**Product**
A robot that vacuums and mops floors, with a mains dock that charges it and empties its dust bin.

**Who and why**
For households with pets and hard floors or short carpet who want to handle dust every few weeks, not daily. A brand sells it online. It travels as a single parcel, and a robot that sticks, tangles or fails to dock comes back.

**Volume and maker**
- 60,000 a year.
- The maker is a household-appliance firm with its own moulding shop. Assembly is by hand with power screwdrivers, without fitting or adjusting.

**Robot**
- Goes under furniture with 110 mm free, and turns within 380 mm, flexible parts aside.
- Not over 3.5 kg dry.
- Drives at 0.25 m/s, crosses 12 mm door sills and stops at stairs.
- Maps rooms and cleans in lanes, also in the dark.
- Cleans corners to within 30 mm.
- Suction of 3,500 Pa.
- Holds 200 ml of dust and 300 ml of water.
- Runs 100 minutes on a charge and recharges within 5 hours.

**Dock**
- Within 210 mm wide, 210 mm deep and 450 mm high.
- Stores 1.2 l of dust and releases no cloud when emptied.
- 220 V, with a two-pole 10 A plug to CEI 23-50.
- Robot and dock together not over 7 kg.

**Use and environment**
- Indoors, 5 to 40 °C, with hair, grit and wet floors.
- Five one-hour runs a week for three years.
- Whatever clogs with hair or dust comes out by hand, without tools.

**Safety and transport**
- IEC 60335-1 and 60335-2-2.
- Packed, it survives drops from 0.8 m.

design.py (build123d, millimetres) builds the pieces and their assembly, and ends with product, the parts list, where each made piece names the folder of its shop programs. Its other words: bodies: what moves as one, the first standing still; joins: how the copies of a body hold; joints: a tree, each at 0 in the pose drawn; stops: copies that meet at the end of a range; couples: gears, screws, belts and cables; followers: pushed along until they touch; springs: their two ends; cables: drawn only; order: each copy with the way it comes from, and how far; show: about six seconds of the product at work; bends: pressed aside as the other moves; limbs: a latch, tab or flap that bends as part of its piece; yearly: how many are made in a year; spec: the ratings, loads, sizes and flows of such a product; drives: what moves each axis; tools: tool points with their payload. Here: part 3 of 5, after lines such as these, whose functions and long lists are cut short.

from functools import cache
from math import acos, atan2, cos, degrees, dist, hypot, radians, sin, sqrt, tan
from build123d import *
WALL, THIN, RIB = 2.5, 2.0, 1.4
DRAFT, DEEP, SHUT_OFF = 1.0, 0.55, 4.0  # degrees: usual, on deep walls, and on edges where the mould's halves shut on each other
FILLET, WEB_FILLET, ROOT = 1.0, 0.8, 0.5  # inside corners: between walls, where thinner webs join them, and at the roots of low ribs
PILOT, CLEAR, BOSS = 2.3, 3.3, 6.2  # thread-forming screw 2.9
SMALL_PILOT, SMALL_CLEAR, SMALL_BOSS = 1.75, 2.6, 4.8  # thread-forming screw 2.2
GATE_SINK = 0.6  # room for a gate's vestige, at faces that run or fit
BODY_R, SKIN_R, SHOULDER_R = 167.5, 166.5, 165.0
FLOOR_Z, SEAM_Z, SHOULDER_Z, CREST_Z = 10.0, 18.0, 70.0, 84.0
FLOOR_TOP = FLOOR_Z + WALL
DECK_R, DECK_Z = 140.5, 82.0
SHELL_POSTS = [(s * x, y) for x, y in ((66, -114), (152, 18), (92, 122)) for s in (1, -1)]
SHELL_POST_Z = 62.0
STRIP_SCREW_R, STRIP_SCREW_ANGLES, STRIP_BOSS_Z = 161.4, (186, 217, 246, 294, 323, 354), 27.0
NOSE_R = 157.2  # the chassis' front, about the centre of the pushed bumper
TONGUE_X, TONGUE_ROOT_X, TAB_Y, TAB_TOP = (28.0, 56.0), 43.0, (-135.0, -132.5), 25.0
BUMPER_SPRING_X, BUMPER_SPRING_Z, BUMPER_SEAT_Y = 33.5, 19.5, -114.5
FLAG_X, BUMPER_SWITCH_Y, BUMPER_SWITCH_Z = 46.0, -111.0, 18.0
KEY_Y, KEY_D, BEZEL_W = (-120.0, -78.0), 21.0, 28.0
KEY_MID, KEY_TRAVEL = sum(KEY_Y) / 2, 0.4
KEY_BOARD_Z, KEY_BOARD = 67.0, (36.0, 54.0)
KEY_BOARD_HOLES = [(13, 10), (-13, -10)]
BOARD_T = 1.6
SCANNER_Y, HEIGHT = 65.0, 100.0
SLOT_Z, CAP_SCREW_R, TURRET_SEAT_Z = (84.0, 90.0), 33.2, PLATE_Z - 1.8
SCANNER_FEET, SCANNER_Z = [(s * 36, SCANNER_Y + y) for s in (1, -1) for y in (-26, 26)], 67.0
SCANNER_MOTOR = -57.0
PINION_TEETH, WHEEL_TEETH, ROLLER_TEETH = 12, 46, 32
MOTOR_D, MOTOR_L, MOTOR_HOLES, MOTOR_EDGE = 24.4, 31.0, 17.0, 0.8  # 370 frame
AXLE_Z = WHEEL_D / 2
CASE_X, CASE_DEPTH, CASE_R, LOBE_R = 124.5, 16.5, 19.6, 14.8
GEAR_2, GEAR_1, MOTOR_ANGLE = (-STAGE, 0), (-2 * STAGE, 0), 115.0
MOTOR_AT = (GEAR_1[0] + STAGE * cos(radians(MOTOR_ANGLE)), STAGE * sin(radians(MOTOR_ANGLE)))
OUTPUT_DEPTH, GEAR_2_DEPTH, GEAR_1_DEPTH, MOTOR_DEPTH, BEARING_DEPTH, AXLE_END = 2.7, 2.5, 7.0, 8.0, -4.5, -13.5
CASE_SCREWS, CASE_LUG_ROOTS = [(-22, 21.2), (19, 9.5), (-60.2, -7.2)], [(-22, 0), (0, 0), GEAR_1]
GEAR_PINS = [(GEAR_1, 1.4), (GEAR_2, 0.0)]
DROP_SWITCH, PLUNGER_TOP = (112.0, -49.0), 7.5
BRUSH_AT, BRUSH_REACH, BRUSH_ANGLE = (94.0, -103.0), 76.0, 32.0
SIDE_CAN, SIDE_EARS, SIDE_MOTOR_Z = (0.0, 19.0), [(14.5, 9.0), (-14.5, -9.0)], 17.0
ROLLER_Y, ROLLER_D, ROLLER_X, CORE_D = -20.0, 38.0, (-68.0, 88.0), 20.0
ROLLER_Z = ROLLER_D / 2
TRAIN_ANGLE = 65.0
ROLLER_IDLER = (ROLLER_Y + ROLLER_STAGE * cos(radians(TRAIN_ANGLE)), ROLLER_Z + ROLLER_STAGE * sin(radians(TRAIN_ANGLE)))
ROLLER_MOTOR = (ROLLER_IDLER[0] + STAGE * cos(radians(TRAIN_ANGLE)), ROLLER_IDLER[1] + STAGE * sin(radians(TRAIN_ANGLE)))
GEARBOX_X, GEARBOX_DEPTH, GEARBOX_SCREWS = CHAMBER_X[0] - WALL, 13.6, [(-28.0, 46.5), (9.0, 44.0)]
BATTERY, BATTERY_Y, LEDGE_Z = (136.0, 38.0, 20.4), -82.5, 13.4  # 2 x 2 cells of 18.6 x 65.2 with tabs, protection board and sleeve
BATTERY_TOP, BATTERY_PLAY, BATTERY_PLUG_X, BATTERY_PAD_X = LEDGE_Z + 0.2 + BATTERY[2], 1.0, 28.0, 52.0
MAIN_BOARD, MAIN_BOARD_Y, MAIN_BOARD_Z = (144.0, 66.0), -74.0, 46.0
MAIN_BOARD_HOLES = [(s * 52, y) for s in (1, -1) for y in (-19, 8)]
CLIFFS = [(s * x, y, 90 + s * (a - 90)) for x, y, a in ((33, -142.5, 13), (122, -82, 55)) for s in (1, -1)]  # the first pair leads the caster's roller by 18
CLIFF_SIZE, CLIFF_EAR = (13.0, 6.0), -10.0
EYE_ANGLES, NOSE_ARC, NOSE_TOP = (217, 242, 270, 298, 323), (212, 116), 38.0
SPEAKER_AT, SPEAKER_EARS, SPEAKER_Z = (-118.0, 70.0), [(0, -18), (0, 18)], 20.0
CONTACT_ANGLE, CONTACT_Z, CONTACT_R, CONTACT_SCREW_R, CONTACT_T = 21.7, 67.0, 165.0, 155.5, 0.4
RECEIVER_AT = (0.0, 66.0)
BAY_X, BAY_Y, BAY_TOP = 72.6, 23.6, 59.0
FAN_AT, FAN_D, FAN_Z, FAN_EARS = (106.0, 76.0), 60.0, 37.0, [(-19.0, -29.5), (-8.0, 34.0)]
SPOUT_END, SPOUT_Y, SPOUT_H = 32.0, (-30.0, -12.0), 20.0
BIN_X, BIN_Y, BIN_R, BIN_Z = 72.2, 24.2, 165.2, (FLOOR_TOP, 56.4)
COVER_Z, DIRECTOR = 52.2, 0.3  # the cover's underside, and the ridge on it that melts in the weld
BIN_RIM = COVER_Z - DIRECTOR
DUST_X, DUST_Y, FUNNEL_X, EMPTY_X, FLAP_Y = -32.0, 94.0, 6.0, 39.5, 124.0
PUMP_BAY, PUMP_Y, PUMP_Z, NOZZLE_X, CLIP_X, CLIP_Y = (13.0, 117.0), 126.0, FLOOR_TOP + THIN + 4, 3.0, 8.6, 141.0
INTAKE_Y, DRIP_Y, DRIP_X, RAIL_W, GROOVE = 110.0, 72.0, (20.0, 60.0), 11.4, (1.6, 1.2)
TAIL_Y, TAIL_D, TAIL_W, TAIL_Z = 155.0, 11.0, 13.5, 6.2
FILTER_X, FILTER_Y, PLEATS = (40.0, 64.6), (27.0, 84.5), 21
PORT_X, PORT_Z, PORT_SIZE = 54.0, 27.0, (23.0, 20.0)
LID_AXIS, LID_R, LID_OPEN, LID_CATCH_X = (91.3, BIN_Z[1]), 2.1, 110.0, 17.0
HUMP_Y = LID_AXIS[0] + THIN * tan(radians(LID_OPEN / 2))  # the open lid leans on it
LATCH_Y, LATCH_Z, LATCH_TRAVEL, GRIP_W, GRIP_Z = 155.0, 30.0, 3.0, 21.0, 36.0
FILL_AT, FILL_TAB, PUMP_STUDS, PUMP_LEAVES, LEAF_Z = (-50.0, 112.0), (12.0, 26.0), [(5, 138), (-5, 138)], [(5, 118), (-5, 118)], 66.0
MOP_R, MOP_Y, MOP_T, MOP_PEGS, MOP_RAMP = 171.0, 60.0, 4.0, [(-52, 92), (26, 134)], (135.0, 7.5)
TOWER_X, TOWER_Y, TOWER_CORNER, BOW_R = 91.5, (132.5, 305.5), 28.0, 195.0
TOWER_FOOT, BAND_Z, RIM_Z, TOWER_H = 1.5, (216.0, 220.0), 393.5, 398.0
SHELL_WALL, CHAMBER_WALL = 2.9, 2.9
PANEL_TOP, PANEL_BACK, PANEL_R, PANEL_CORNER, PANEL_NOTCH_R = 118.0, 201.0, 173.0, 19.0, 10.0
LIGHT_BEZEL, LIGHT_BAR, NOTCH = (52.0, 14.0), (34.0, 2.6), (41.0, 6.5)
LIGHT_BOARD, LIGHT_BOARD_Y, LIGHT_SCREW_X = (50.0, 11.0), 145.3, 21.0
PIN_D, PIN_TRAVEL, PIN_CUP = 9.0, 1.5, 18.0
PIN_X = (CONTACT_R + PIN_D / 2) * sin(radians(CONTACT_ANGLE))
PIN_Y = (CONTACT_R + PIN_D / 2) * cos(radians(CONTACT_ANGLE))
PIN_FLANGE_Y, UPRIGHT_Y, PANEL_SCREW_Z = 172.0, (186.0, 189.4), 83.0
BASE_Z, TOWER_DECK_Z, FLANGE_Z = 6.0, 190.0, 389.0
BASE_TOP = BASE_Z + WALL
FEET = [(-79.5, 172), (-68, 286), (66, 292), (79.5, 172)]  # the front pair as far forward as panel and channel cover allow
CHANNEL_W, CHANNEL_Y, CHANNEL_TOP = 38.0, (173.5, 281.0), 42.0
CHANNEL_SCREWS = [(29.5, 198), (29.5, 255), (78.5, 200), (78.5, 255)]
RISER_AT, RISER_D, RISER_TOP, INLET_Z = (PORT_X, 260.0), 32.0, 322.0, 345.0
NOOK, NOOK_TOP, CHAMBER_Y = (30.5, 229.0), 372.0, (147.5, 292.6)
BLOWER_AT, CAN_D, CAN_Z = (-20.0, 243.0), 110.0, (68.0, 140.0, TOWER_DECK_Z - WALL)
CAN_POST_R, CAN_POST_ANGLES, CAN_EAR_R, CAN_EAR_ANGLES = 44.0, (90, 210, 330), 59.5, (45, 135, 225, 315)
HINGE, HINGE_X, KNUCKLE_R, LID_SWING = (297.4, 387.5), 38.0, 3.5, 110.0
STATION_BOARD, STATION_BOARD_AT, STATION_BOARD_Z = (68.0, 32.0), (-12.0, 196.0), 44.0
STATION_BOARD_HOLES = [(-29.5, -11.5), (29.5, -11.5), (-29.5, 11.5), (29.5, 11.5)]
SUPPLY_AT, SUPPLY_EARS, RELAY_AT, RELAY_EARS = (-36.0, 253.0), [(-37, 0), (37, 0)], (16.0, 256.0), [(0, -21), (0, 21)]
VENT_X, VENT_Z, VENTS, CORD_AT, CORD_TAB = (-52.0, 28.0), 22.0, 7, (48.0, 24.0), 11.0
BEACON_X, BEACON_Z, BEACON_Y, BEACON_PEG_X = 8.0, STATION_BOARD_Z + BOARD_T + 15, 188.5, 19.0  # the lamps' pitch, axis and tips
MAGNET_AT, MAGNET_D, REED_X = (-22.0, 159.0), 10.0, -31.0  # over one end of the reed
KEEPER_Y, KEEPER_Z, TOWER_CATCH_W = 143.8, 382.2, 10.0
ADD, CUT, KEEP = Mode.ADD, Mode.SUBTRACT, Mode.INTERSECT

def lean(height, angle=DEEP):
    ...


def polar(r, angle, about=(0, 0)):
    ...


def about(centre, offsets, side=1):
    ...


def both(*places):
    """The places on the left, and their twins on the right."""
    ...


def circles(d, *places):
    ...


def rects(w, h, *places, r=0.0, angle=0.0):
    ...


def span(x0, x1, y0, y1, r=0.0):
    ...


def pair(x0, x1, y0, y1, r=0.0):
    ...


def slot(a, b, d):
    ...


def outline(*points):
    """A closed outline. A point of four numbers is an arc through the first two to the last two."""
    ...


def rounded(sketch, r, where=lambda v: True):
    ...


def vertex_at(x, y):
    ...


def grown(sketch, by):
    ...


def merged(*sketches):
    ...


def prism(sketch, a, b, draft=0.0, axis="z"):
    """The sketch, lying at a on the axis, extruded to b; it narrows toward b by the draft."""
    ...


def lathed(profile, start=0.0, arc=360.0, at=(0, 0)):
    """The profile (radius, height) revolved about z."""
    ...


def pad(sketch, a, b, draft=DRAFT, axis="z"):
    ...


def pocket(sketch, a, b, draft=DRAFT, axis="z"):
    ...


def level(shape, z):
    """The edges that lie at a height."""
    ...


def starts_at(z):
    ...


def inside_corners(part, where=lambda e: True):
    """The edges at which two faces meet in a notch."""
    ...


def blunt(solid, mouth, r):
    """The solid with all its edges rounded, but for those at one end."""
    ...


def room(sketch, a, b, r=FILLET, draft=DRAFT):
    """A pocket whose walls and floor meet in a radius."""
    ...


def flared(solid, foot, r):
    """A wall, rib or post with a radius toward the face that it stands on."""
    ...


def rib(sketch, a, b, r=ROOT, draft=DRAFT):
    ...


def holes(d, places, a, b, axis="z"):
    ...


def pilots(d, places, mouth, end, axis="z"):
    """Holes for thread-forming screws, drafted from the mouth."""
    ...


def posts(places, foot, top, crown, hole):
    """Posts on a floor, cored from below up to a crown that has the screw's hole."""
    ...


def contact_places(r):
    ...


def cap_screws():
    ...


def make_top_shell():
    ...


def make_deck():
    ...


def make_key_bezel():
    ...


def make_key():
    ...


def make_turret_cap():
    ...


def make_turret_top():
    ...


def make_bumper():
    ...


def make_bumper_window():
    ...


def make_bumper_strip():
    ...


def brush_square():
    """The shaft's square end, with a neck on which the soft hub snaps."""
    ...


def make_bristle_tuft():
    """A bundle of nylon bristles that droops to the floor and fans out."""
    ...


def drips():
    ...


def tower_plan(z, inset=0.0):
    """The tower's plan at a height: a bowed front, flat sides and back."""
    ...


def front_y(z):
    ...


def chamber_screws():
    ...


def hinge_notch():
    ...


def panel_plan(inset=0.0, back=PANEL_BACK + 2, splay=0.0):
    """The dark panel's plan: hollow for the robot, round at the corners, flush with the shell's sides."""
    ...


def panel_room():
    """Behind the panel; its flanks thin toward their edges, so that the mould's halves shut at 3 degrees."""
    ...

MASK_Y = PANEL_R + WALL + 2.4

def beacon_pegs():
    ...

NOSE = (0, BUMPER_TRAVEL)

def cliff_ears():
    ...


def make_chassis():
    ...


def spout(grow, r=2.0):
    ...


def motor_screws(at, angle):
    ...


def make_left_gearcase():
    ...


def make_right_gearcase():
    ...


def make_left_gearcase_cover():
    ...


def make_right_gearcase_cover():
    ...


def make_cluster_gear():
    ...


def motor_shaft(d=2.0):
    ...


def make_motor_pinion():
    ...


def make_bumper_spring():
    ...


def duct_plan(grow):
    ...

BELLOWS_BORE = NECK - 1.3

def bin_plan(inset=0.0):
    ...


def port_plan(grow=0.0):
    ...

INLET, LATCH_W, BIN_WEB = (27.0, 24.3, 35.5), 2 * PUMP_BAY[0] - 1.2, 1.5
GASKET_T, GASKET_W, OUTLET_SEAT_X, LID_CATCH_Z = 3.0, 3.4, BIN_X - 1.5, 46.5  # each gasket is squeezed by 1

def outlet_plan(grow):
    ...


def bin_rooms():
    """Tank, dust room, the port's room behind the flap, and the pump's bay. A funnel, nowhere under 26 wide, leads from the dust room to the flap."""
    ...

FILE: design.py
def make_water_rail():
    top, x, fork, w = BIN_Z[0], NOZZLE_X, DRIP_Y + 5, GROOVE[0]
    mid, half = sum(DRIP_X) / 2, TAIL_W / 2 + 0.55
    with BuildPart() as p:
        plan = span(-DRIP_X[1] - 4, DRIP_X[1] + 4, DRIP_Y - 4, fork + 4, 2) + span(-RAIL_W / 2, RAIL_W / 2, fork, TAIL_Y) + rects(2 * half + 5.8, TAIL_D + 5, (0, TAIL_Y), r=1)
        pad(plan, FLOOR_Z, top, 0)
        pad(circles(3.8, *drips()), FLOOR_Z, MOP_T + THIN + 0.4)
        # lugs of the tail roller
        lug = outline((TAIL_Y - 6.5, FLOOR_Z), (TAIL_Y - 2, TAIL_Z - 3), (TAIL_Y + 2, TAIL_Z - 3), (TAIL_Y + 6.5, FLOOR_Z))
        add(prism(lug, -20, 20, 0, "x") & prism(pair(half, half + 2.6, TAIL_Y - 8, TAIL_Y + 8), FLOOR_Z, 0, DEEP))
        pocket(rects(2 * half - 0.2, TAIL_D, (0, TAIL_Y)), FLOOR_Z, top, 0)
        holes(2.46, [(TAIL_Y, TAIL_Z)], -12, 12, "x")
        ways = [((-x, INTAKE_Y), (-x, PUMP_Y)), ((x, PUMP_Y), (x, fork)), ((-mid, fork), (mid, fork))]
        ways += [way for s in (1, -1) for way in (((s * mid, fork), (s * mid, DRIP_Y)), ((s * DRIP_X[0], DRIP_Y), (s * DRIP_X[1], DRIP_Y)))]
        pocket(merged(*[slot(a, b, w) for a, b in ways]), top, top - GROOVE[1], 0)
        holes(1, drips(), MOP_T, top)
    return p.part


def make_tail_roller():
    """Just clear of the floor, it carries the tail when a full tank tips the robot back."""
    r, half, rim = TAIL_D / 2, TAIL_W / 2, TAIL_W / 2 - GATE_SINK
    with BuildPart() as p:
        add(lathed(outline((1.35, -half), (2.4, -half), (2.6, -rim), (r - 0.9, -rim), (r, 0, r - 0.9, rim), (2.6, rim), (2.4, half), (1.35, half))))
    return p.part


SLEEVE_SIZE = (2.0, 4.0, PUMP_Z - BIN_Z[0] - THIN)


def make_nozzle_sleeve():
    """Silicone tube 2 x 4: it grips a nozzle of 2.4, and seals it in the bin's floor."""
    return ring(*SLEEVE_SIZE)


KNUCKLE_X, STUD_Z = (DUST_X - 3, BIN_X - 0.6), BIN_Z[1] + THIN - 0.55


def lid_plan(inset=0.0):
    return span(KNUCKLE_X[0] + inset, BIN_X - inset, BIN_Y + inset, FILTER_Y[1] + 3 - inset)


def fill_plan(play):
    """The plug's flange, and its tab, which overhangs the hump for a finger to get under."""
    (x, y), (w, reach) = FILL_AT, FILL_TAB
    return circles(25.2 + 2 * play, FILL_AT) + span(x - w / 2 - play, x + w / 2 + play, y - reach, y, 3)


def make_tank_cover():
    """A frame round the dust room's opening, which the lid's gasket closes on, and a hump over the tank."""
    low, under, (y, z) = COVER_Z + THIN, BIN_Z[1], LID_AXIS
    top, (tank, dust, port, bay) = under + THIN, bin_rooms()
    with BuildPart() as p:
        pad(bin_plan(), COVER_Z, low, DEEP)
        pad(bin_plan() & span(-100, 100, HUMP_Y - lean(top - COVER_Z), 200), COVER_Z, top, DEEP)
        # the energy director runs unbroken along the walls of tank, dust room and port; drawn before it melts
        pad(merged(*[grown(room, BIN_WEB / 2 + 0.35) for room in (tank, dust, port)]), COVER_Z, BIN_RIM, 40)
        for room in (tank, dust, port, bay):
            pocket(grown(room, BIN_WEB / 2 - 0.1), BIN_RIM, COVER_Z, 40)
            pocket(room & span(-100, 100, HUMP_Y + THIN, 200), COVER_Z, under)
        pocket(span(DUST_X, BIN_X - THIN, BIN_Y + THIN, FILTER_Y[1]), COVER_Z, low, 0)
        # tongues in tank and dust room locate it for the weld
        tongues = (rounded(grown(tank, -0.2), WEB_FILLET) - grown(tank, -0.2 - RIB)) & span(-100, 100, 0, FILTER_Y[1])
        pad(tongues + span(DUST_X + 2, FUNNEL_X - 2, DUST_Y - 0.2 - RIB, DUST_Y - 0.2), COVER_Z, BIN_RIM - 2, 3)
        for x in (KNUCKLE_X[0], KNUCKLE_X[1] - 4):
            pad(outline((y - LID_R - 0.1, low), (y + LID_R + 0.1, low), (y + LID_R, z), (y, z + LID_R, y - LID_R, z)), x, x + 4, 0, "x")
        holes(1.97, [LID_AXIS], -80, 80, "x")
        pad(fill_plan(2.4) & span(-100, 100, HUMP_Y + 1, 200), under, under - THIN)
        pad(circles(2.8, (0, PUMP_Y)), under, PUMP_Z + 30 + DIRECTOR)  # keeps the pump in its socket
        pocket(fill_plan(0.4), under, top, 0)
        pocket(circles(17, FILL_AT) + rects(12.6, 5.6, (0, LATCH_Y - 0.5)) + circles(3.95, *PUMP_STUDS), under - 3, top, 0)
        holes(5.8, PUMP_STUDS, top, STUD_Z)
    return p.part

def lid_catch_window():
    return prism(span(LID_CATCH_X - 3, LID_CATCH_X + 3, LID_CATCH_Z, LID_CATCH_Z + 4), 0, BIN_Y, 0, "y")


def make_bin_lid():
    z0, (y, z) = BIN_Z[1], LID_AXIS
    x0, x1, catch = KNUCKLE_X[0] + 4.3, KNUCKLE_X[1] - 4.3, (LID_CATCH_X - 6, LID_CATCH_X + 6)
    with BuildPart() as p:
        pad(merged(lid_plan(), span(x0, x1, FILTER_Y[1], y), span(*catch, BIN_Y - 1.4, BIN_Y + 1)), z0, z0 + THIN, 0)
        pad(span(*catch, BIN_Y - 1.4, BIN_Y - 0.2), z0, LID_CATCH_Z - 2.5, DEEP)
        add(lid_catch_window(), mode=CUT)
        for x in (x0, x1 - 4):
            pad(circles(2 * LID_R, LID_AXIS), x, x + 4, 0, "x")
            pocket(circles(2.2, LID_AXIS), x, x + 4, 0, "x")
        pocket(span(x0 + 4, x1 - 4, y - 1.2, y), z0, z0 + THIN, 0)
        # ribs keep it flat on its gasket, which is outside them
        ribs = lambda inset: span(DUST_X + 1 + inset, FILTER_X[0] - 3 - inset, BIN_Y + 3.8 + inset, FILTER_Y[1] - 1.4 - inset)
        pad(ribs(0) - ribs(RIB), z0, z0 - 4)
    return p.part


def make_dust_gasket():
    return gasket(lid_plan(), lid_plan(3))


def make_latch():
    """A finger in its hollow presses it down, and draws the bin out by its lip."""
    top, y, back = BIN_Z[1], LATCH_Y, BIN_R - 3.1
    side = outline((y - 7.8, LATCH_Z), (back, LATCH_Z), (back, GRIP_Z), (back - THIN, GRIP_Z), (back - THIN, LATCH_Z + THIN), (y - 5.6, LATCH_Z + THIN),
                   (y - 5.6, top - THIN), (back, top - THIN), (back, top), (y - 7.8, top))
    fore, aft = y - 3.15, y + 2.15  # the barb fills its slot in the cover, and so keeps the inlet's gasket squeezed
    barb = outline((fore, top - 1), (aft, top - 1), (aft, BAY_TOP + 2), (y + 0.9, BAY_TOP + 2), (fore, BAY_TOP - 1))
    with BuildPart() as p:
        for s in (1, -1):
            pad(side, 0, s * LATCH_W / 2, DEEP, "x")
            pad(barb, 0, s * 6, DEEP, "x")
    return p.part


FILTER_SIZE, FILTER_MID, FILTER_GASKET_T = (53.9, 37.9), (55.35, 35.45), 4.0  # 2 clear of its room all round


def filter_plan(inset, r=0.8):
    return rects(FILTER_SIZE[0] - 2 * inset, FILTER_SIZE[1] - 2 * inset, FILTER_MID, r=r)


def make_filter_frame():
    x0, x1 = FILTER_X
    with BuildPart() as p:
        pad(filter_plan(0), x1, x0, DEEP, "x")
        pocket(filter_plan(1.5), x1, x0 + 1.5, DEEP, "x")
        pocket(rects(14.8, 15.2, *about(FILTER_MID, [(u, v) for u in (-16.8, 0, 16.8) for v in (-8.7, 8.7)]), r=1), x0, x0 + 2, 0, "x")
    return p.part


def make_filter_foam():
    with BuildPart() as p:
        pad(filter_plan(1.7), 0, 3, 0)
    return p.part


def gasket(outer, inner, thickness=GASKET_T):
    with BuildPart() as p:
        pad(outer - inner, 0, thickness, 0)
    return p.part


def make_filter_gasket():
    """One corner is notched to butt against the lid's gasket."""
    return gasket(filter_plan(-2.8, 2) - span(0, BIN_Y + 2.7, BIN_Z[1] - 2.7, 70), filter_plan(0.1), FILTER_GASKET_T)


def make_outlet_gasket():
    return gasket(outlet_plan(GASKET_W - 0.1), outlet_plan(0))


def make_inlet_gasket():
    return gasket(duct_plan(BELLOWS_BORE + GASKET_W), duct_plan(BELLOWS_BORE))


def flap(w, h, t):
    """A rubber flap that hangs from its top edge."""
    with BuildPart() as p:
        pad(span(-w / 2, w / 2, -h, 0, 2), 0, t, 0)
    return p.part


def make_inlet_flap():
    return flap(2 * INLET[0] + 5, 22, 1)


def make_emptying_flap():
    return flap(PORT_SIZE[0] + 4, 29, 2)


def make_fill_plug():
    with BuildPart() as p:
        pad(fill_plan(0), 0, 1.8, 0)
        add(lathed(outline((8.75, 0), (8.75, -2.1), (9.1, -2.6), (8.2, -5), (6.6, -5), (6.8, 0)), at=FILL_AT))
        holes(0.8, [FILL_AT], 0, 1.8)  # lets air into the tank
    return p.part


CONTACT_W, CONTACT_H, CONTACT_TAIL, CONTACT_BEND = 18.0, 8.8, 4.0, 0.6


def make_charging_contact():
    """An angle: its foot is screwed under the rim, its face lies in the window. The origin is the screw's axis, on top of the foot."""
    reach, t, r = CONTACT_R - CONTACT_SCREW_R, CONTACT_T, CONTACT_BEND
    centre = (reach - r - t, -r - t)
    with BuildPart() as p:
        pad(outline((-CONTACT_TAIL, 0), (centre[0], 0), (*polar(r + t, 45, centre), reach, centre[1]), (reach, -CONTACT_H), (reach - t, -CONTACT_H), (reach - t, centre[1]),
                    (*polar(r, 45, centre), centre[0], -t), (-CONTACT_TAIL, -t)), -CONTACT_W / 2, CONTACT_W / 2, 0, "y")
        holes(SMALL_CLEAR, [(0, 0)], -1, 1)
    return p.part


LEAF_W, LEAF_T, LEAF_R, LEAF_SLOPE, LEAF_LIFT = 4.8, 0.3, 1.0, 24.0, 36.0  # degrees: down to the knee, up to the tail's end
LEAF_FOOT, LEAF_TAIL = (-6.0, 3.0), 6.0
LEAF_ARM = (LEAF_Z - STUD_Z - 0.8 - (2 * LEAF_R + LEAF_T) * (1 - cos(radians(LEAF_SLOPE)))) / sin(radians(LEAF_SLOPE))


def make_pump_leaf():
    """From its screw it slopes down to a knee, which the tank's stud lifts by 1.7: it presses with 1.2 N."""
    r, t, down, up = LEAF_R, LEAF_T, LEAF_SLOPE, LEAF_LIFT
    root = (LEAF_FOOT[1], -r)
    knee = polar(LEAF_ARM, -down, polar(2 * r + t, 90 - down, root))

    def face(above):
        a, b = r + above, r + t - above
        return [(LEAF_FOOT[0], above), polar(a, 90, root), polar(a, 90 - down / 2, root), polar(a, 90 - down, root),
                polar(b, 270 - down, knee), polar(b, 270, knee), polar(b, 270 + up, knee), polar(LEAF_TAIL, up, polar(b, 270 + up, knee))]

    lower, upper = face(0), face(t)[::-1]
    with BuildPart() as p:
        pad(outline(*[q for f in (lower, upper) for q in (f[0], f[1], (*f[2], *f[3]), f[4], (*f[5], *f[6]), f[7])]), -LEAF_W / 2, LEAF_W / 2, 0, "x")
        holes(SMALL_CLEAR, [(0, 0)], -1, 1)
    return p.part


def board(size, screws, hole):
    with BuildPart() as p:
        pad(rects(*size, r=2) - circles(hole, *screws), 0, BOARD_T, 0)
    return p.part


def make_main_board():
    return board(MAIN_BOARD, MAIN_BOARD_HOLES, 3.2)


def make_key_board():
    return board(KEY_BOARD, KEY_BOARD_HOLES, 2.7)


def make_station_board():
    return board(STATION_BOARD, STATION_BOARD_HOLES, 3.2)


def make_light_board():
    return board(LIGHT_BOARD, both((LIGHT_SCREW_X, 0)), 2.7)


# ======== Inside the tower

def can_posts():
    return [polar(CAN_POST_R, a, BLOWER_AT) for a in CAN_POST_ANGLES]


def can_ears():
    return [polar(CAN_EAR_R, a, BLOWER_AT) for a in CAN_EAR_ANGLES]


def channel_plan(inset):
    half = CHANNEL_W / 2 - inset
    return rounded(span(PORT_X - half, PORT_X + half, CHANNEL_Y[0] + inset, CHANNEL_Y[1] - inset), 12 - inset, lambda v: v.Y > 250)


def unit_screws():
    return about(SUPPLY_AT, SUPPLY_EARS) + about(RELAY_AT, RELAY_EARS)


UNIT_Z, CORD_Y = BASE_TOP + 7, TOWER_Y[1] - lean(CORD_AT[1] - 8)


def make_beacon_mask():
    """Opaque. The middle lamp shines down a slit, about 5 degrees to either side; the plate cuts each outer lamp's beam off at the dock's axis."""
    with BuildPart() as p:
        pad(rects(2 * BEACON_PEG_X + 7, 12, (0, BEACON_Z), r=1), MASK_Y, 170, DRAFT, "y")
        add(panel_room(), mode=KEEP)
        pad(rects(5.6, 11, (0, BEACON_Z)), MASK_Y, BEACON_Y - 0.5, DEEP, "y")
        pocket(rects(2.1, 7.6, (0, BEACON_Z)), BEACON_Y - 0.5, 170, DEEP, "y")
        pocket(rects(7, 8, *both((BEACON_X + 3.5, BEACON_Z))) + circles(3.1, *beacon_pegs()), 170, MASK_Y, 0, "y")
    return p.part


def make_tower_base():
    top = BASE_TOP
    # the floor follows shell and panel all round
    inside = lambda inset: tower_plan(BASE_Z + 8, SHELL_WALL + 0.2 + inset) & (panel_plan(WALL + 0.35 + inset, PANEL_BACK + 9) + span(-100, 100, PANEL_BACK, 400))
    plan = lambda inset: rounded(inside(inset), 12 - inset, lambda v: PANEL_R < v.Y < PANEL_BACK)
    board_posts = about(STATION_BOARD_AT, STATION_BOARD_HOLES)
    with BuildPart() as p:
        pad(plan(0), BASE_Z, BASE_Z + 8, DEEP)
        pocket(plan(THIN), BASE_Z + 8, top)
        posts(can_posts(), BASE_Z, CAN_Z[0], 8, PILOT)
        posts(board_posts, BASE_Z, STATION_BOARD_Z, 8.5, PILOT)
        fillet(inside_corners(p.part, starts_at(top)), FILLET)
        pocket(span(PORT_X - CHANNEL_W / 2 + 1, PORT_X + CHANNEL_W / 2 - 1, 150, CHANNEL_Y[0] + 2), BASE_Z + 8, BASE_Z + 6, 0)  # clears the inlet's seal
        pad(circles(12, *FEET), BASE_Z, 3)
        # the cord's bush sits in a tab, so that the mains is wired before the shell goes on
        tab = rects(2 * CORD_TAB, 3.3, (0, CORD_Y - 1.55)) + pair(CORD_TAB - 2.2, CORD_TAB, CORD_Y - 11, CORD_Y - 2)
        pad(Pos(CORD_AT[0], 0) * tab, BASE_Z, CORD_AT[1] + CORD_TAB, DEEP)
        holes(12, [CORD_AT], CORD_Y - 4, CORD_Y + 1, "y")
        # dust channel, open below, with the riser's socket
        channel = prism(channel_plan(lean(WALL)), top, CHANNEL_TOP, DEEP)
        add(flared(blunt(channel, top, WALL), top, FILLET))
        pad(circles(RISER_D + 4.8, RISER_AT), CHANNEL_TOP - WALL, CHANNEL_TOP + 12)
        # uprights for the panel and the pins' springs
        upright = pair(PIN_X - 10, PIN_X + 13, *UPRIGHT_Y)
        angles = upright + pair(PIN_X - 10, PIN_X - 7, UPRIGHT_Y[0], UPRIGHT_Y[1] + 6)
        rib(rounded(angles, FILLET, vertex_at(PIN_X - 7, UPRIGHT_Y[1])), top, PANEL_SCREW_Z - 5, FILLET, DEEP)
        pad(upright, top, PANEL_SCREW_Z + 6, DEEP)
        rib(circles(BOSS, *unit_screws(), *CHANNEL_SCREWS), top, UNIT_Z)
        pocket(circles(8, *FEET), top, 3 + THIN)
        room(channel_plan(WALL), BASE_Z, CHANNEL_TOP - WALL, FILLET, DEEP)
        pocket(circles(RISER_D + 0.4, RISER_AT), CHANNEL_TOP + 12, CHANNEL_TOP, 0.8)
        holes(RISER_D - 3, [RISER_AT], CHANNEL_TOP - WALL, CHANNEL_TOP)
        pilots(PILOT, unit_screws(), UNIT_Z, BASE_Z)
        pilots(PILOT, CHANNEL_SCREWS, BASE_Z, UNIT_Z)
        pocket(port_plan(2), CHANNEL_Y[0] - 1, CHANNEL_Y[0] + 3, 0, "y")
        pocket(circles(4.9, *both((PIN_X, CONTACT_Z))) + circles(CLEAR, *both((PIN_X, PANEL_SCREW_Z))), UPRIGHT_Y[0], UPRIGHT_Y[1], 0, "y")
    return p.part


def make_channel_cover():
    with BuildPart() as p:
        pad(merged(channel_plan(0), *[slot((PORT_X, y), (x, y), 8) for x, y in CHANNEL_SCREWS]), BASE_Z - THIN, BASE_Z, 0)
        pad(rounded(channel_plan(WALL + 0.2), FILLET, lambda v: v.Y < 250) - channel_plan(WALL + 1.5), BASE_Z, BASE_Z + 2.5, 0)
        holes(CLEAR, CHANNEL_SCREWS, 0, BASE_Z)
    return p.part


SEAL_R = (BIN_R - 1.25, BIN_R + 2.2)


def make_inlet_seal():
    with BuildPart() as p:
        pad(port_plan(3.6), CHANNEL_Y[0] + 0.2, 145, 0, "y")
        pad(port_plan(2.15), CHANNEL_Y[0], CHANNEL_Y[0] + 4, 0, "y")
        pocket(port_plan(0.6), 140, 190, 0, "y")
        holes(2 * SEAL_R[1], [(0, 0)], 0, 60)
    return p.part


def make_seal_foam():
    """The docking robot squeezes it by 1, with about 4 N."""
    with BuildPart() as p:
        pad(port_plan(4.2) - port_plan(0.6), CHANNEL_Y[0], 140, 0, "y")
        add(prism(circles(2 * SEAL_R[1]) - circles(2 * SEAL_R[0]), 0, 60), mode=KEEP)
    return p.part


def make_riser():
    with BuildPart() as p:
        pad(circles(RISER_D) - circles(RISER_D - 3), 0, RISER_TOP - CHANNEL_TOP, 0)
    return p.part


def nook_x(z):
    """The chamber's face of the nook."""
    return NOOK[0] - CHAMBER_WALL + lean(z - TOWER_DECK_Z)


def make_elbow():
    """The origin lies where the bores cross; the spout points to -x."""
    foot, reach = RISER_TOP - INLET_Z, nook_x(INLET_Z) - 1.6 - RISER_AT[0]
    with BuildPart() as p:
        Sphere(RISER_D / 2 + 0.4, rotation=(90, 45, 0))
        pad(circles(RISER_D), 0, reach, 0, "x")
        pad(circles(RISER_D), 0, foot, 0)
        add(lathed(outline((0, foot + 3), (RISER_D / 2 - 0.5, foot + 3), (RISER_D / 2 + 2.2, foot + 0.5), (RISER_D / 2 + 2.2, foot - 11), (0, foot - 11))))
        pocket(circles(RISER_D - 3.6), reach, 0, DEEP, "x")
        pocket(circles(RISER_D - 3.6), foot, 0, DEEP)
        Sphere(RISER_D / 2 - 2.2, rotation=(90, 45, 0), mode=CUT)
        pocket(circles(RISER_D + 0.4), foot - 11, foot, 0.8)
    return p.part


def chamber_plan(inset):
    ends = (CHAMBER_Y[0] + inset, CHAMBER_Y[1] - inset)
    return rounded(tower_plan(FLANGE_Z, 3.2 + inset) & span(-100, 100, *ends), 12 - inset, lambda v: min(abs(v.Y - y) for y in ends) < 0.01)


def nook_body(grow):
    return prism(span(NOOK[0] - grow, 130, NOOK[1] - grow, 340, 3 + grow), TOWER_DECK_Z, NOOK_TOP + grow, DEEP)


def make_bag_chamber():
    floor, top, (y, z) = TOWER_DECK_Z + THIN, FLANGE_Z + THIN, HINGE
    with BuildPart() as p:
        pad(chamber_plan(0), FLANGE_Z, TOWER_DECK_Z, DEEP)
        add(nook_body(0), mode=CUT)
        fillet(level(p.part, TOWER_DECK_Z), THIN)
        notch = span(-NOTCH[0] / 2 - 2.4, NOTCH[0] / 2 + 2.4, 100, front_y(RIM_Z) + 6)
        pad(tower_plan(FLANGE_Z, 1.7) - notch - hinge_notch(), FLANGE_Z, top, 0)
        add(prism(chamber_plan(CHAMBER_WALL), top, floor, DEEP) - nook_body(CHAMBER_WALL), mode=CUT)
        fillet(inside_corners(p.part, lambda e: e.center().Z < FLANGE_Z - 1), CHAMBER_WALL / 2)
        # keeper of the lid's catch, and the hinges' lugs
        half = TOWER_CATCH_W / 2 + 0.6
        pad(span(-half - 1.6, half + 1.6, KEEPER_Y - 1.5, CHAMBER_Y[0] + 1), FLANGE_Z, KEEPER_Z, DEEP)
        pocket(span(-half, half, KEEPER_Y, KEEPER_Y + 3.2), KEEPER_Z, top, DEEP)
        root = CHAMBER_Y[1] - 1
        lug = outline((root, top), (root, z - 9), polar(KNUCKLE_R, -45, HINGE), (*polar(KNUCKLE_R, 22.5, HINGE), y, top))
        for x in (s * HINGE_X + u for s in (1, -1) for u in (-2.5, 2.5)):
            pad(lug, x - 1.5, x + 1.5, 0, "x")
        holes(2.96, [HINGE], -60, 60, "x")
        holes(RISER_D + 0.2, [(RISER_AT[1], INLET_Z)], NOOK[0] - 5, NOOK[0] + 5, "x")
        holes(2.2, [(RISER_AT[1], BAG_LEAD_Z)], NOOK[0] - 5, NOOK[0] + 5, "x")  # for the bag switch's lead, sealed with hot melt
        # seat of the motor filter, over slots of 2.5 that keep fingers and pins from the motor
        rib(circles(69, BLOWER_AT) - circles(66, BLOWER_AT), floor, floor + 6)
        slots = [span(u - 1.25, u + 1.25, s, s * sqrt(23 ** 2 - u * u)) for u in (4.2 * (k - 4.5) for k in range(10)) for s in (1, -1)]
        pocket(Pos(BLOWER_AT) * merged(*slots) + circles(CLEAR, *chamber_screws()), TOWER_DECK_Z, floor, 0)
    return p.part


def make_lid_gasket():
    with BuildPart() as p:
        pad(chamber_plan(0) - chamber_plan(4.1), 0, 4, 0)
    return p.part


COLLAR_W, COLLAR_LOW, RAIL_GAP = 52.0, -28.0, 4.0  # the gap takes the card of 2, and its foam ring of 3 squeezed to 2
BAG_PRESS, BAG_LEAD_Z, LIP_Y = 1.2, INLET_Z - 44, (-16, 14)  # the card pushes the switch's plunger in by 1.2 of its 1.5
BAG_SWITCH_Y = COLLAR_LOW + BAG_PRESS - PLUNGER_TOP


def holder_windows(top=THIN + RAIL_GAP):
    return prism(rects(4.6, 11.2, *both(*[(COLLAR_W / 2 - 1.35, y) for y in LIP_Y])), 0, top, SHUT_OFF)


def make_bag_holder():
    """Lies on the nook, z into the chamber; the bag's card slides down behind its lips and onto a switch."""
    half, under = COLLAR_W / 2 + 0.3, THIN + RAIL_GAP
    with BuildPart() as p:
        pad(span(-half - THIN, half + THIN, COLLAR_LOW - THIN, 26, 1) + span(-5, 5, BAG_SWITCH_Y - THIN, COLLAR_LOW), 0, under + THIN, DEEP)
        room(span(-half - 0.08, half + 0.08, COLLAR_LOW - 0.08, 40), under + THIN, THIN)
        pocket(span(-3.15, 3.15, BAG_SWITCH_Y - 0.1, COLLAR_LOW + 2), under + THIN, THIN)
        add(holder_windows(), mode=CUT)
        for y in LIP_Y:  # each lip has a lead-in
            lip = outline((y - 5, under), (y + 1, under), (y + 5, under + 1.1), (y + 5, under + THIN), (y - 5, under + THIN))
            for s in (1, -1):
                pad(lip, s * (half - 3.2), s * (half + 0.8), 0, "x")
        pocket(outline((18.5, THIN + 1.1), (26.5, THIN - 1.1), (26.5, THIN + 1.1)), -half, half, 0, "x")
        holes(RISER_D + 0.6, [(0, 0)], 0, THIN)
    return p.part


def make_bag_collar():
    with BuildPart() as p:
        plan = rounded(span(-COLLAR_W / 2, COLLAR_W / 2, COLLAR_LOW, 24) + span(-17, 17, 20, RIM_Z - INLET_Z - 0.3), 2)  # the shut lid keeps it down
        pad(plan - circles(RISER_D) - slot((-7, 36), (7, 36), 12), 0, 2, 0)
    return p.part


def make_collar_ring():
    with BuildPart() as p:
        pad(circles(43) - circles(RISER_D + 1), 0, 3, 0)
    return p.part


def make_motor_filter():
    with BuildPart() as p:
        pad(circles(67.6), 0, 10, 0)
    return p.part


LEAD_HOLE = polar(35, 30)


def make_exhaust_filter():
    """Fills the floor of the motor's cup, so that all the exhaust passes through it."""
    with BuildPart() as p:
        pad(circles(CAN_D - 2 * WALL - 1) - circles(38.4) - circles(10, LEAD_HOLE), 0, 10, 0)
    return p.part


def centred(places):
    return [(x - BLOWER_AT[0], y - BLOWER_AT[1]) for x, y in places]


def can_flange(d):
    return merged(*[slot((0, 0), ear, d) for ear in centred(can_ears())], circles(CAN_D + 1))


BLOWER_Z, MOUNT_T, MOUNT_SEAT_Z = (CAN_Z[0] + 6, CAN_Z[2] - 10), 8.0, CAN_Z[2] - 4


def make_motor_cup():
    z0, z1, _ = CAN_Z
    ears = centred(can_ears())
    with BuildPart() as p:
        pad(circles(CAN_D), z1, z0)
        pad(can_flange(8), z1, z1 - WALL, 0)
        pad(circles(BOSS, *ears), z1, z1 - 9)
        pocket(circles(CAN_D - 2 * WALL), z1, z0 + WALL)
        pocket(rects(3, 8, (CAN_D / 2, 0)), z1, z1 - GATE_SINK, SHUT_OFF)  # room for the hood's gate
        pad(circles(39.4), z0 + WALL, z0 + 11)
        pocket(circles(36), z0 + 11, z0 + WALL, DEEP)
        # outlets under the filter, and a chimney through it that the motor's leads fill
        outlets = circles(11, *[polar(29, a) for a in range(60, 361, 30)], *[polar(43, a + b) for a in CAN_POST_ANGLES for b in (20, 40, 80, 100)], polar(43, 150), polar(43, 270))
        pocket(outlets + circles(CLEAR, *centred(can_posts())), z0, z0 + WALL, 0)
        pad(circles(10.6, LEAD_HOLE), z0 + WALL, z0 + WALL + 10)
        pocket(circles(5.2, LEAD_HOLE), z0, z0 + WALL + 10, 0.7)
        holes(PILOT, ears, z1 - 9, z1)
    return p.part


def make_motor_hood():
    _, z0, z1 = CAN_Z
    screws = centred(chamber_screws())
    with BuildPart() as p:
        pad(circles(CAN_D), z0, z1)
        pad(can_flange(8), z0, z0 + WALL, 0)
        pad(circles(50), z1, z1 + WALL, 0)
        pocket(circles(CAN_D - 2 * WALL), z0, z1 - WALL)
        pad(circles(73), z1 - WALL, z1 - 7)
        pocket(circles(70), z1 - 7, MOUNT_SEAT_Z)
        pocket(circles(66) - circles(51), z1, MOUNT_SEAT_Z + WALL)
        pad(circles(BOSS, *screws), z1 - WALL, z1 - 9)
        pocket(circles(45), MOUNT_SEAT_Z, z1 + WALL)
        pilots(PILOT, screws, z1, z1 - 9)
        holes(CLEAR, centred(can_ears()), z0, z0 + WALL)
    return p.part


def make_lower_mount():
    with BuildPart() as p:
        add(lathed(outline((6, 0), (17.9, 0), (18.1, 12), (11.6, 12), (11.6, 4), (6, 4))))
    return p.part


def make_upper_mount():
    with BuildPart() as p:
        pad(circles(71) - circles(46), 0, MOUNT_T, 0)
    return p.part


PIN_SHAPE = [(0, -PIN_D / 2), (*polar(PIN_D / 2, -45), PIN_D / 2, 0), (PIN_D / 2, PIN_FLANGE_Y - PIN_Y), (6, PIN_FLANGE_Y - PIN_Y), (6, PIN_FLANGE_Y - PIN_Y + 1.6),
             (3.3, PIN_FLANGE_Y - PIN_Y + 1.6), (3.3, UPRIGHT_Y[0] + 0.55 - PIN_TRAVEL - PIN_Y), (2.3, UPRIGHT_Y[0] + 0.55 - PIN_TRAVEL - PIN_Y), (2.3, UPRIGHT_Y[1] + 2 - PIN_Y), (0, UPRIGHT_Y[1] + 2 - PIN_Y)]


def make_charging_pin():
    with BuildPart() as p:
        add(lathed(outline(*PIN_SHAPE)))
    return p.part


# ======== Bought parts, by their outer sizes

@cache
def screw(d, length, head, high, point=0.8):
    """A pan head with a cross recess."""
    with BuildPart() as p:
        add(lathed(outline((0, -length), (d * (0.5 - point / 2), -length), (d / 2, -length + point * d), (d / 2, 0), (head / 2, 0), (head / 2, 0.55 * high), (0.33 * head, high), (0, high))))
        pocket(rects(0.55 * head, 0.13 * head) + rects(0.13 * head, 0.55 * head), high, high / 2, 0)
    return p.part


@cache
def dowel(d, length):
    with BuildPart() as p:
        Cylinder(d / 2, length, align=(Align.CENTER, Align.CENTER, Align.MIN))
        chamfer(p.edges().filter_by(GeomType.CIRCLE), 0.2)
    return p.part


def flutes(d, z0, z1):
    """A straight knurl."""
    pocket(merged(*[rects(0.2, 0.2, polar(d / 2, a), angle=a + 45) for a in range(0, 360, 30)]), z0, z1, 0)


@cache
def knurled_pin(d, length, start, end):
    with BuildPart() as p:
        add(dowel(d, length))
        flutes(d, start, end)
    return p.part


@cache
def ring(bore, outside, width):
    with BuildPart() as p:
        pad(circles(outside) - circles(bore) if bore else circles(outside), 0, width, 0)
    return p.part


@cache
def races(bore, outside, width):
    """A ball bearing's outer and inner ring."""
    shoulder = bore + 0.32 * (outside - bore)
    with BuildPart() as p:
        add(ring(shoulder + 0.4, outside, width))
        chamfer(p.edges().filter_by(GeomType.CIRCLE).group_by(SortBy.RADIUS)[-1], 0.3)
    return p.part, ring(bore, shoulder, width)


def motor_can(back):
    """The face lies at z = 0, the can below it."""
    add(blunt(prism(circles(MOTOR_D), 0, -MOTOR_L), -MOTOR_L, MOTOR_EDGE))
    pad(circles(6.4), 0, 1.5, 0)
    holes(3, motor_screws((0, 0), 0), 0, -4)
    holes(2.1, [(0, 0)], 2, -MOTOR_L - back)
    holes(18, [(0, 0)], -6, -25)


def armature():
    pad(circles(17.4), -7, -22, 0)


def make_wheel_motor():
    with BuildPart() as p:
        pad(circles(MOTOR_D - 1), -MOTOR_L, -MOTOR_L - 1.2, 0)  # encoder board
        pad(rects(3.4, 12, (-9, 0)), -MOTOR_L - 1.2, -MOTOR_L - 5, 0)
        motor_can(2)
    return p.part


def make_wheel_rotor():
    with BuildPart() as p:
        pad(circles(2), 2.5, -MOTOR_L - 2, 0)
        pad(motor_shaft(), 2.5, 7.7, 0)
        armature()
        pad(circles(13), -MOTOR_L - 2, -MOTOR_L - 4.5, 0)  # encoder magnet
    return p.part


def make_roller_motor():
    with BuildPart() as p:
        pad(rects(2.8, 0.8, (9, 0), (-9, 0)), -MOTOR_L, -MOTOR_L - 4, 0)
        motor_can(0)
    return p.part


def make_roller_rotor():
    with BuildPart() as p:
        pad(circles(2), 10, -MOTOR_L, 0)
        pad(motor_shaft(), 10, 15.2, 0)
        armature()
    return p.part


def side_motor(side):
    can = (-3 * side, SIDE_CAN[1])
    ears = [(side * x, y) for x, y in SIDE_EARS]
    with BuildPart() as p:
        pad(slot((0, 0), can, 24), 0, 11, 0)
        pad(slot(*ears, 6), 0, THIN, 0)
        pad(circles(MOTOR_D - 0.8, can), 11, 30, 0)
        pad(circles(6, can), 30, 31.5, 0)
        holes(SMALL_CLEAR, ears, 0, THIN)
        holes(7.6, [(0, 0)], 0, 9)
    return p.part


def make_left_brush_motor():
    return side_motor(1)


def make_right_brush_motor():
    return side_motor(-1)


def make_brush_shaft():
    with BuildPart() as p:
        pad(circles(7.5), -1.5, 8.8, 0)
        add([Pos(Z=-SIDE_MOTOR_Z) * part for part in brush_square()])
    return p.part


def make_fan():
    with BuildPart() as p:
        pad(circles(FAN_D), 0, SPOUT_H, 0)
        pad(spout(0), 0, SPOUT_END, 0, "x")
        pad(merged(*[slot((0, 0), ear, 7.6) for ear in FAN_EARS]) - circles(FAN_D - 2), -0.6, 1.8, 0)
        pad(circles(40), SPOUT_H, SPOUT_H + 3, 0)
        pad(circles(34) & span(-20, 14, -20, 20), SPOUT_H + 3, SPOUT_H + 4.4, 0)  # driver board
        pad(rects(5, 10, (-12, 0)), SPOUT_H + 4.4, SPOUT_H + 8.4, 0)
        pocket(circles(FAN_D - 3), 1.5, SPOUT_H - 1.5, 0)
        pocket(spout(-1.5), 0, SPOUT_END, 0, "x")
        holes(26, [(0, 0)], -1, 2)
        holes(3.1, [(0, 0)], 0, SPOUT_H + 3)
        holes(CLEAR, FAN_EARS, -1, 2)
    return p.part


def impeller(d, eye, height, blades):
    """Backward-leaning blades under a disc whose face is at z = 0."""
    pad(circles(d), 0, -1.2, 0)
    pad(merged(*[slot(polar(eye / 2, a), polar(d / 2 - 1, a + 42), 1) for a in range(0, 360, 360 // blades)]), -1.2, -height, 0)


def make_fan_impeller():
    with BuildPart() as p:
        impeller(52, 24, 14, 9)  # 76 m/s at the rim gives 4000 Pa
        pad(circles(3), 0, 5, 0)
    return p.part


def make_scanner():
    """Base of the scanner: the bearing's housing, and the motor that hangs in front with its pulley under a guard."""
    feet, motor = [(x, y - SCANNER_Y) for x, y in SCANNER_FEET], (0, SCANNER_MOTOR)
    with BuildPart() as p:
        pad(merged(circles(62), slot((0, 0), motor, 28), slot(feet[0], feet[3], 9), slot(feet[1], feet[2], 9)), 0, 2.4, 0)
        pad(circles(60), 0, -5, 0)
        pad(circles(MOTOR_D, motor), 0, -12.5, 0)
        pad(slot((0, -34), motor, 16) - circles(74), 2.4, 6, 0)
        holes(CLEAR, feet, -1, 3)
        holes(20.1, [(0, 0)], 3, -3)
    return p.part


def make_scanner_head():
    top, eye = HEIGHT - 3.6 - SCANNER_Z, sum(SLOT_Z) / 2 - SCANNER_Z
    with BuildPart() as p:
        pad(circles(20), -2.8, 3, 0)
        pad(circles(52), 3, top, 0)
        pocket(circles(54) - circles(50), 4, 5.6, 0)  # belt groove
        for x, d in ((-11, 5), (12, 6)):  # laser and lens
            holes(d, [(x, eye)], -30, -17, "y")
    return p.part


def make_battery():
    with BuildPart() as p:
        pad(rects(BATTERY[1], BATTERY[2], r=9), -BATTERY[0] / 2, BATTERY[0] / 2, 0, "x")
        pad(rects(12, 8.5, (BATTERY_PLUG_X, 0), r=1), 0, BATTERY[2] / 2 + 4.4, 0)  # its JST VH socket, with the lead's plug
    return p.part


def make_cliff_sensor():
    with BuildPart() as p:
        pad(rects(CLIFF_SIZE[0] - 0.3, CLIFF_SIZE[1] - 0.3), 0, -5.6, 0)
        pad(rects(CLIFF_SIZE[0] + 2, CLIFF_SIZE[1] + 2) + slot((0, 0), (CLIFF_EAR, 0), 5) - circles(SMALL_CLEAR, (CLIFF_EAR, 0)), 0, 1.6, 0)
        pad(rects(8, 4), 1.6, 5.5, 0)
        holes(3.2, [(-3.2, 0), (3.2, 0)], -5.6, -4)
    return p.part


def make_wall_sensor():
    """Looks along +x, and stands on a tab."""
    with BuildPart() as p:
        pad(rects(5, 14), 0, 20, 0)
        pocket(rects(1.7, 8.1), 0, 3.2, 0)
        holes(3.4, [(-3.5, 14), (3.5, 14)], 2.5, 1, "x")
    return p.part


def make_dock_receiver():
    """Two receivers with a wall between them: the robot backs so that both see the middle beam."""
    with BuildPart() as p:
        pad(rects(13.8, 5.9, r=2.9), 0, 3, 0)
        pad(rects(17, 8), 0, -4, 0)
        holes(4.6, both((3.4, 0)), 3, 0.5)
    return p.part


def make_bumper_switch():
    """A slotted light barrier that opens toward -y."""
    with BuildPart() as p:
        pad(span(-5, 5, -15.5, -3.6) - span(-1.7, 1.7, -20, -7), 0, 5, 0)
        pad(span(-3.2, 3.2, -4, 3.2) - circles(SMALL_CLEAR), 0, 1.6, 0)
    return p.part


def make_drop_switch():
    with BuildPart() as p:
        pad(rects(6, 6), 0, 5.4, 0)
        holes(3.1, [(0, 0)], 5.4, 1.5)
    return p.part


def make_drop_plunger():
    with BuildPart() as p:
        pad(circles(3), 3, PLUNGER_TOP, 0)
    return p.part


def make_key_switch():
    with BuildPart() as p:
        pad(rects(6, 6), 0, 3.6, 0)
        holes(3.6, [(0, 0)], 3.6, 1)
    return p.part


def make_key_plunger():
    with BuildPart() as p:
        pad(circles(3.5), 1 + KEY_TRAVEL, DECK_Z - 2.4 - KEY_BOARD_Z - BOARD_T, 0)
    return p.part


def make_speaker():
    with BuildPart() as p:
        pad(circles(28) + slot(*SPEAKER_EARS, 7) - circles(SMALL_CLEAR, *SPEAKER_EARS), 0, 1.6, 0)
        pad(circles(28), 1.6, 4, 0)
        pad(circles(15), 0, -4, 0)
        pocket(circles(25), 4, 2, 70)
    return p.part


def make_hepa_filter():
    x0, x1 = FILTER_X[0] + 4.5, FILTER_X[1]
    with BuildPart() as p:
        pad(filter_plan(1.48), x1, x0, DEEP, "x")
        pocket(rects(1.3, 31, *about(FILTER_MID, [(2.3 * (k - (PLEATS - 1) / 2), 0) for k in range(PLEATS)])), x1, x0 + 1, 0, "x")  # pleats: 0.025 m2 of paper
    return p.part


def make_pump():
    """Its two nozzles point down."""
    with BuildPart() as p:
        pad(rects(14, 12), 0, 12, 0)
        pad(circles(12), 12, 30, 0)
        pad(circles(2.4, *both((NOZZLE_X, 0))), 0, -3.8, 0)
        holes(1.4, both((NOZZLE_X, 0)), -4, 2)
    return p.part


def make_pump_stud():
    with BuildPart() as p:
        pad(circles(5.6), 0, 0.8, 0)
        pad(circles(4), 0, -3.2, 0)
        flutes(4, -0.2, -1.6)
    return p.part


def make_suction_motor():
    """A through-flow motor, the fan's eye on top. The origin is the foot of its rear bearing."""
    high = BLOWER_Z[1] - BLOWER_Z[0]
    with BuildPart() as p:
        add(lathed(outline((0, 0), (12, 0), (12, 11), (27, 14), (30, 34), (30, high - 36), (47, high - 34), (47, high - 4), (40, high), (17, high), (17, high - 1),
                           (40, high - 1), (46, high - 5), (46, high - 18), (4.1, high - 18), (4.1, 4), (0, 4))))
        pad(rects(80, 12), 18, 30, 0)  # brush holders
        pocket(circles(9, *[polar(39, a) for a in range(0, 360, 45)]), high - 37, high - 17, 0)
        holes(8.2, [(0, 0)], 4, 40)
        holes(39, [(0, 0)], 32, high - 30)
    return p.part


def make_suction_impeller():
    with BuildPart() as p:
        impeller(82, 34, 10, 9)
        pad(circles(8), 0, BLOWER_Z[1] - BLOWER_Z[0] - 21, 0)
        pad(circles(38), 15, 52, 0)  # armature
    return p.part


def unit(size, ears):
    with BuildPart() as p:
        pad(rects(*size[:2], r=2), 0, size[2], 0)
        pad(slot(*ears, 8) - circles(CLEAR, *ears), 0, 2.4, 0)
    return p.part

def make_power_supply():
    return unit((64, 36, 24), SUPPLY_EARS)


def make_motor_relay():
    return unit((16, 32, 20), RELAY_EARS)


def make_dust_bag():
    """Drawn from its collar, z into the chamber and y up."""
    with BuildPart() as p:
        pad(span(-27, 85, -118, 26, 10), 3, 92, 0)
        pad(rects(44, 44, r=6), 0, 3, 0)
        pocket(span(-26.4, 84.4, -117.4, 25.4, 9.4), 3.6, 91.4, 0)
        holes(RISER_D, [(0, 0)], 0, 4)
    return p.part


def make_reed_switch():
    with BuildPart() as p:
        pad(rects(16, 3.6), 0, -3.6, 0)
    return p.part


def make_cord_bush():
    with BuildPart() as p:
        add(lathed(outline((2.8, -7), (5.4, -7), (6.4, -3.4), (6.4, -3.1), (5.9, -3.1), (5.9, 0), (8, 0), (8, 2), (4.4, 3), (4, 10), (2.8, 10))))
    return p.part


def make_mains_plug():
    """CEI 23-50 S10, two poles: pins of 4 on 19."""
    with BuildPart() as p:
        pad(rects(35, 13.7, (0, 6.85), r=5), 0, 18, 0, "y")
        pad(rects(35, 13.7, (0, 6.85), r=5), 0, -14, 12, "y")
        pad(circles(4, (-9.5, 6.85), (9.5, 6.85)), 18, 37, 0, "y")
    return p.part


def make_foot():
    with BuildPart() as p:
        pad(circles(10), 0, -3, 15)
    return p.part


# ======== Places

SIDES = {1: "left", -1: "right"}
UP, DOWN = (0, 0, 1), (0, 0, -1)


def facing(origin, way, x_dir=None):
    """A piece's z points that way."""
    return Plane(origin, x_dir=x_dir, z_dir=way).location


def across(x, at, side, turn=0.0):
    """On an axis parallel to x through (y, z), the piece's z toward that side, turned by an angle."""
    return facing((x, *at), (side, 0, 0), (0, *polar(1, turn)))


def on_arm(side, at=(0, 0), depth=0.0, turn=0.0, way=1):
    return across(side * (CASE_X + depth), (at[0], AXLE_Z + at[1]), side * way, turn)


def in_gearbox(at, depth, turn=0.0):
    return across(GEARBOX_X - depth, at, -1, turn)


def heads(places, z, way=UP):
    return [facing((x, y, z), way) for x, y in places]


def meshed(turn, count, toward):
    """How a pinion stands that lies in that direction from a wheel."""
    return toward + 180 + 180 / PINION_TEETH - (turn - toward) * count / PINION_TEETH


GEAR_2_TURN = meshed(0, WHEEL_TEETH, 180)
GEAR_1_TURN = meshed(GEAR_2_TURN, WHEEL_TEETH, 180)
ROTOR_TURN = meshed(GEAR_1_TURN, WHEEL_TEETH, MOTOR_ANGLE)
IDLER_TURN = meshed(0, ROLLER_TEETH, TRAIN_ANGLE)
ROLLER_ROTOR_TURN = meshed(IDLER_TURN, WHEEL_TEETH, TRAIN_ANGLE)
ROLLER_AXIS, ROLLER_MID = (ROLLER_Y, ROLLER_Z), sum(ROLLER_X) / 2
BRUSHES = both(BRUSH_AT)
LEANING = (0, cos(radians(DEEP)), sin(radians(DEEP)))
FLAP_TOP = 44.0
INLET_FLAP = (0, BIN_Y + THIN + lean(BIN_RIM - FLAP_TOP), FLAP_TOP)
EMPTYING_FLAP = (PORT_X, FLAP_Y + lean(BIN_RIM - FLAP_TOP), FLAP_TOP)
NOOK_WAY, NOOK_UP = (-LEANING[1], 0, LEANING[2]), (LEANING[2], 0, LEANING[1])
ON_NOOK = facing((nook_x(INLET_Z), RISER_AT[1], INLET_Z), NOOK_WAY, (0, -1, 0))
REED_AT = (REED_X, CHAMBER_Y[0] + lean(6), FLANGE_Z - 6)
PLUG_AT = (-50.0, 345.0)

if __name__ == "__main__":
    screw_29, screw_29_long = screw(2.9, 9.5, 5.5, 2.4), screw(2.9, 13, 5.5, 2.4)
    screw_22, screw_22_long = screw(2.2, 6.5, 4.2, 1.8), screw(2.2, 9.5, 4.2, 1.8)
    screw_m3 = screw(3, 6, 5.6, 2.4, 0.2)
    cluster, pinion, tuft = make_cluster_gear(), make_motor_pinion(), make_bristle_tuft()
    assembly = Compound(children=[
        Location() * make_chassis(),  # Chassis-1
        Location() * make_top_shell(),  # Top shell-1
        Location() * make_deck(),  # Deck-1
        Location() * make_key_bezel(),  # Key bezel-1
        *[Pos(0, y) * make_key() for y in KEY_Y],  # Key
        *[Pos(0, y, KEY_BOARD_Z + BOARD_T) * make_key_switch() for y in KEY_Y],  # Key switch
        *[Pos(0, y, KEY_BOARD_Z + BOARD_T) * make_key_plunger() for y in KEY_Y],  # Key switch plunger
        Pos(0, KEY_MID, KEY_BOARD_Z) * make_key_board(),  # Key board-1
        *[at * screw_22 for at in heads(about((0, KEY_MID), KEY_BOARD_HOLES), KEY_BOARD_Z, DOWN)],  # Key board screw
        Pos(0, SCANNER_Y) * make_turret_cap(),  # Turret cap-1
        Pos(0, SCANNER_Y) * make_turret_top(),  # Turret top-1
        *[at * screw_22 for at in heads(cap_screws(), TURRET_SEAT_Z, DOWN)],  # Turret screw
        *[Pos(x, y, CONTACT_Z + 4.4) * Rot(Z=degrees(atan2(y, x))) * make_charging_contact() for x, y in contact_places(CONTACT_SCREW_R)],  # Charging contact
        *[at * screw_22 for at in heads(contact_places(CONTACT_SCREW_R), CONTACT_Z + 4.4 - CONTACT_T, DOWN)],  # Contact screw
        facing((0, SHOULDER_R - WALL - 0.22, RECEIVER_AT[1]), (0, 1, 0), (1, 0, 0)) * make_dock_receiver(),  # Dock receiver-1
        *[at * screw_29 for at in heads(SHELL_POSTS, SHELL_POST_Z - WALL, DOWN)],  # Shell screw
        Location() * make_bumper(),  # Bumper-1
        Location() * make_bumper_window(),  # Bumper window-1
        Location() * make_bumper_strip(),  # Bumper strip-1
        *[at * screw_22_long for at in heads([polar(STRIP_SCREW_R, a) for a in STRIP_SCREW_ANGLES], SEAM_Z - WALL, DOWN)],  # Strip screw
        *[facing((s * BUMPER_SPRING_X, TAB_Y[1], BUMPER_SPRING_Z), (0, 1, 0)) * make_bumper_spring() for s in SIDES],  # Bumper spring
        *[Pos(s * FLAG_X, BUMPER_SWITCH_Y, BUMPER_SWITCH_Z) * make_bumper_switch() for s in SIDES],  # Bumper switch
        *[at * screw_22 for at in heads(both((FLAG_X, BUMPER_SWITCH_Y)), BUMPER_SWITCH_Z + 1.6)],  # Switch screw
        *[Pos(x, y, FLOOR_TOP + 4) * Rot(Z=a) * make_cliff_sensor() for x, y, a in CLIFFS],  # Cliff sensor
        *[at * screw_22 for at in heads(cliff_ears(), FLOOR_TOP + 5.6)],  # Cliff sensor screw
        *[Pos(*polar(NOSE_R - 1.2, a, NOSE), NOSE_TOP) * Rot(Z=a) * make_wall_sensor() for a in EYE_ANGLES],  # Wall sensor
        across(CASE_X, (0, AXLE_Z), 1) * make_left_gearcase(),  # Left gearcase-1
        across(-CASE_X, (0, AXLE_Z), 1) * make_right_gearcase(),  # Right gearcase-1
        across(CASE_X, (0, AXLE_Z), 1) * make_left_gearcase_cover(),  # Left gearcase cover-1
        across(-CASE_X, (0, AXLE_Z), 1) * make_right_gearcase_cover(),  # Right gearcase cover-1
        *[on_arm(s, at, CASE_DEPTH + THIN) * screw_22_long for s in SIDES for at in CASE_SCREWS],  # Gearcase screw
        *[on_arm(s, MOTOR_AT, MOTOR_DEPTH, MOTOR_ANGLE) * make_wheel_motor() for s in SIDES],  # Wheel motor
        *[on_arm(s, MOTOR_AT, MOTOR_DEPTH, ROTOR_TURN) * make_wheel_rotor() for s in SIDES],  # Wheel rotor
        *[on_arm(s, at, MOTOR_DEPTH + WALL) * screw_m3 for s in SIDES for at in motor_screws(MOTOR_AT, MOTOR_ANGLE)],  # Motor screw, nylon patch
        *[in_gearbox(at, 0) * screw_m3 for at in motor_screws(ROLLER_MOTOR, TRAIN_ANGLE)],  # Motor screw, nylon patch
        *[on_arm(s, MOTOR_AT, MOTOR_DEPTH + 3.2, ROTOR_TURN) * pinion for s in SIDES],  # Motor pinion
        in_gearbox(ROLLER_MOTOR, 8.5, ROLLER_ROTOR_TURN) * pinion,  # Motor pinion-3
        *[on_arm(s, *place) * cluster for s in SIDES for place in ((GEAR_1, GEAR_1_DEPTH, GEAR_1_TURN), (GEAR_2, GEAR_2_DEPTH, GEAR_2_TURN))],  # Cluster gear
        in_gearbox(ROLLER_IDLER, 4.3, IDLER_TURN) * cluster,  # Cluster gear-5
        *[on_arm(s, at, depth) * dowel(2, 16) for s in SIDES for at, depth in GEAR_PINS],  # Gear pin
        in_gearbox(ROLLER_IDLER, -1.25) * dowel(2, 16),  # Gear pin-5
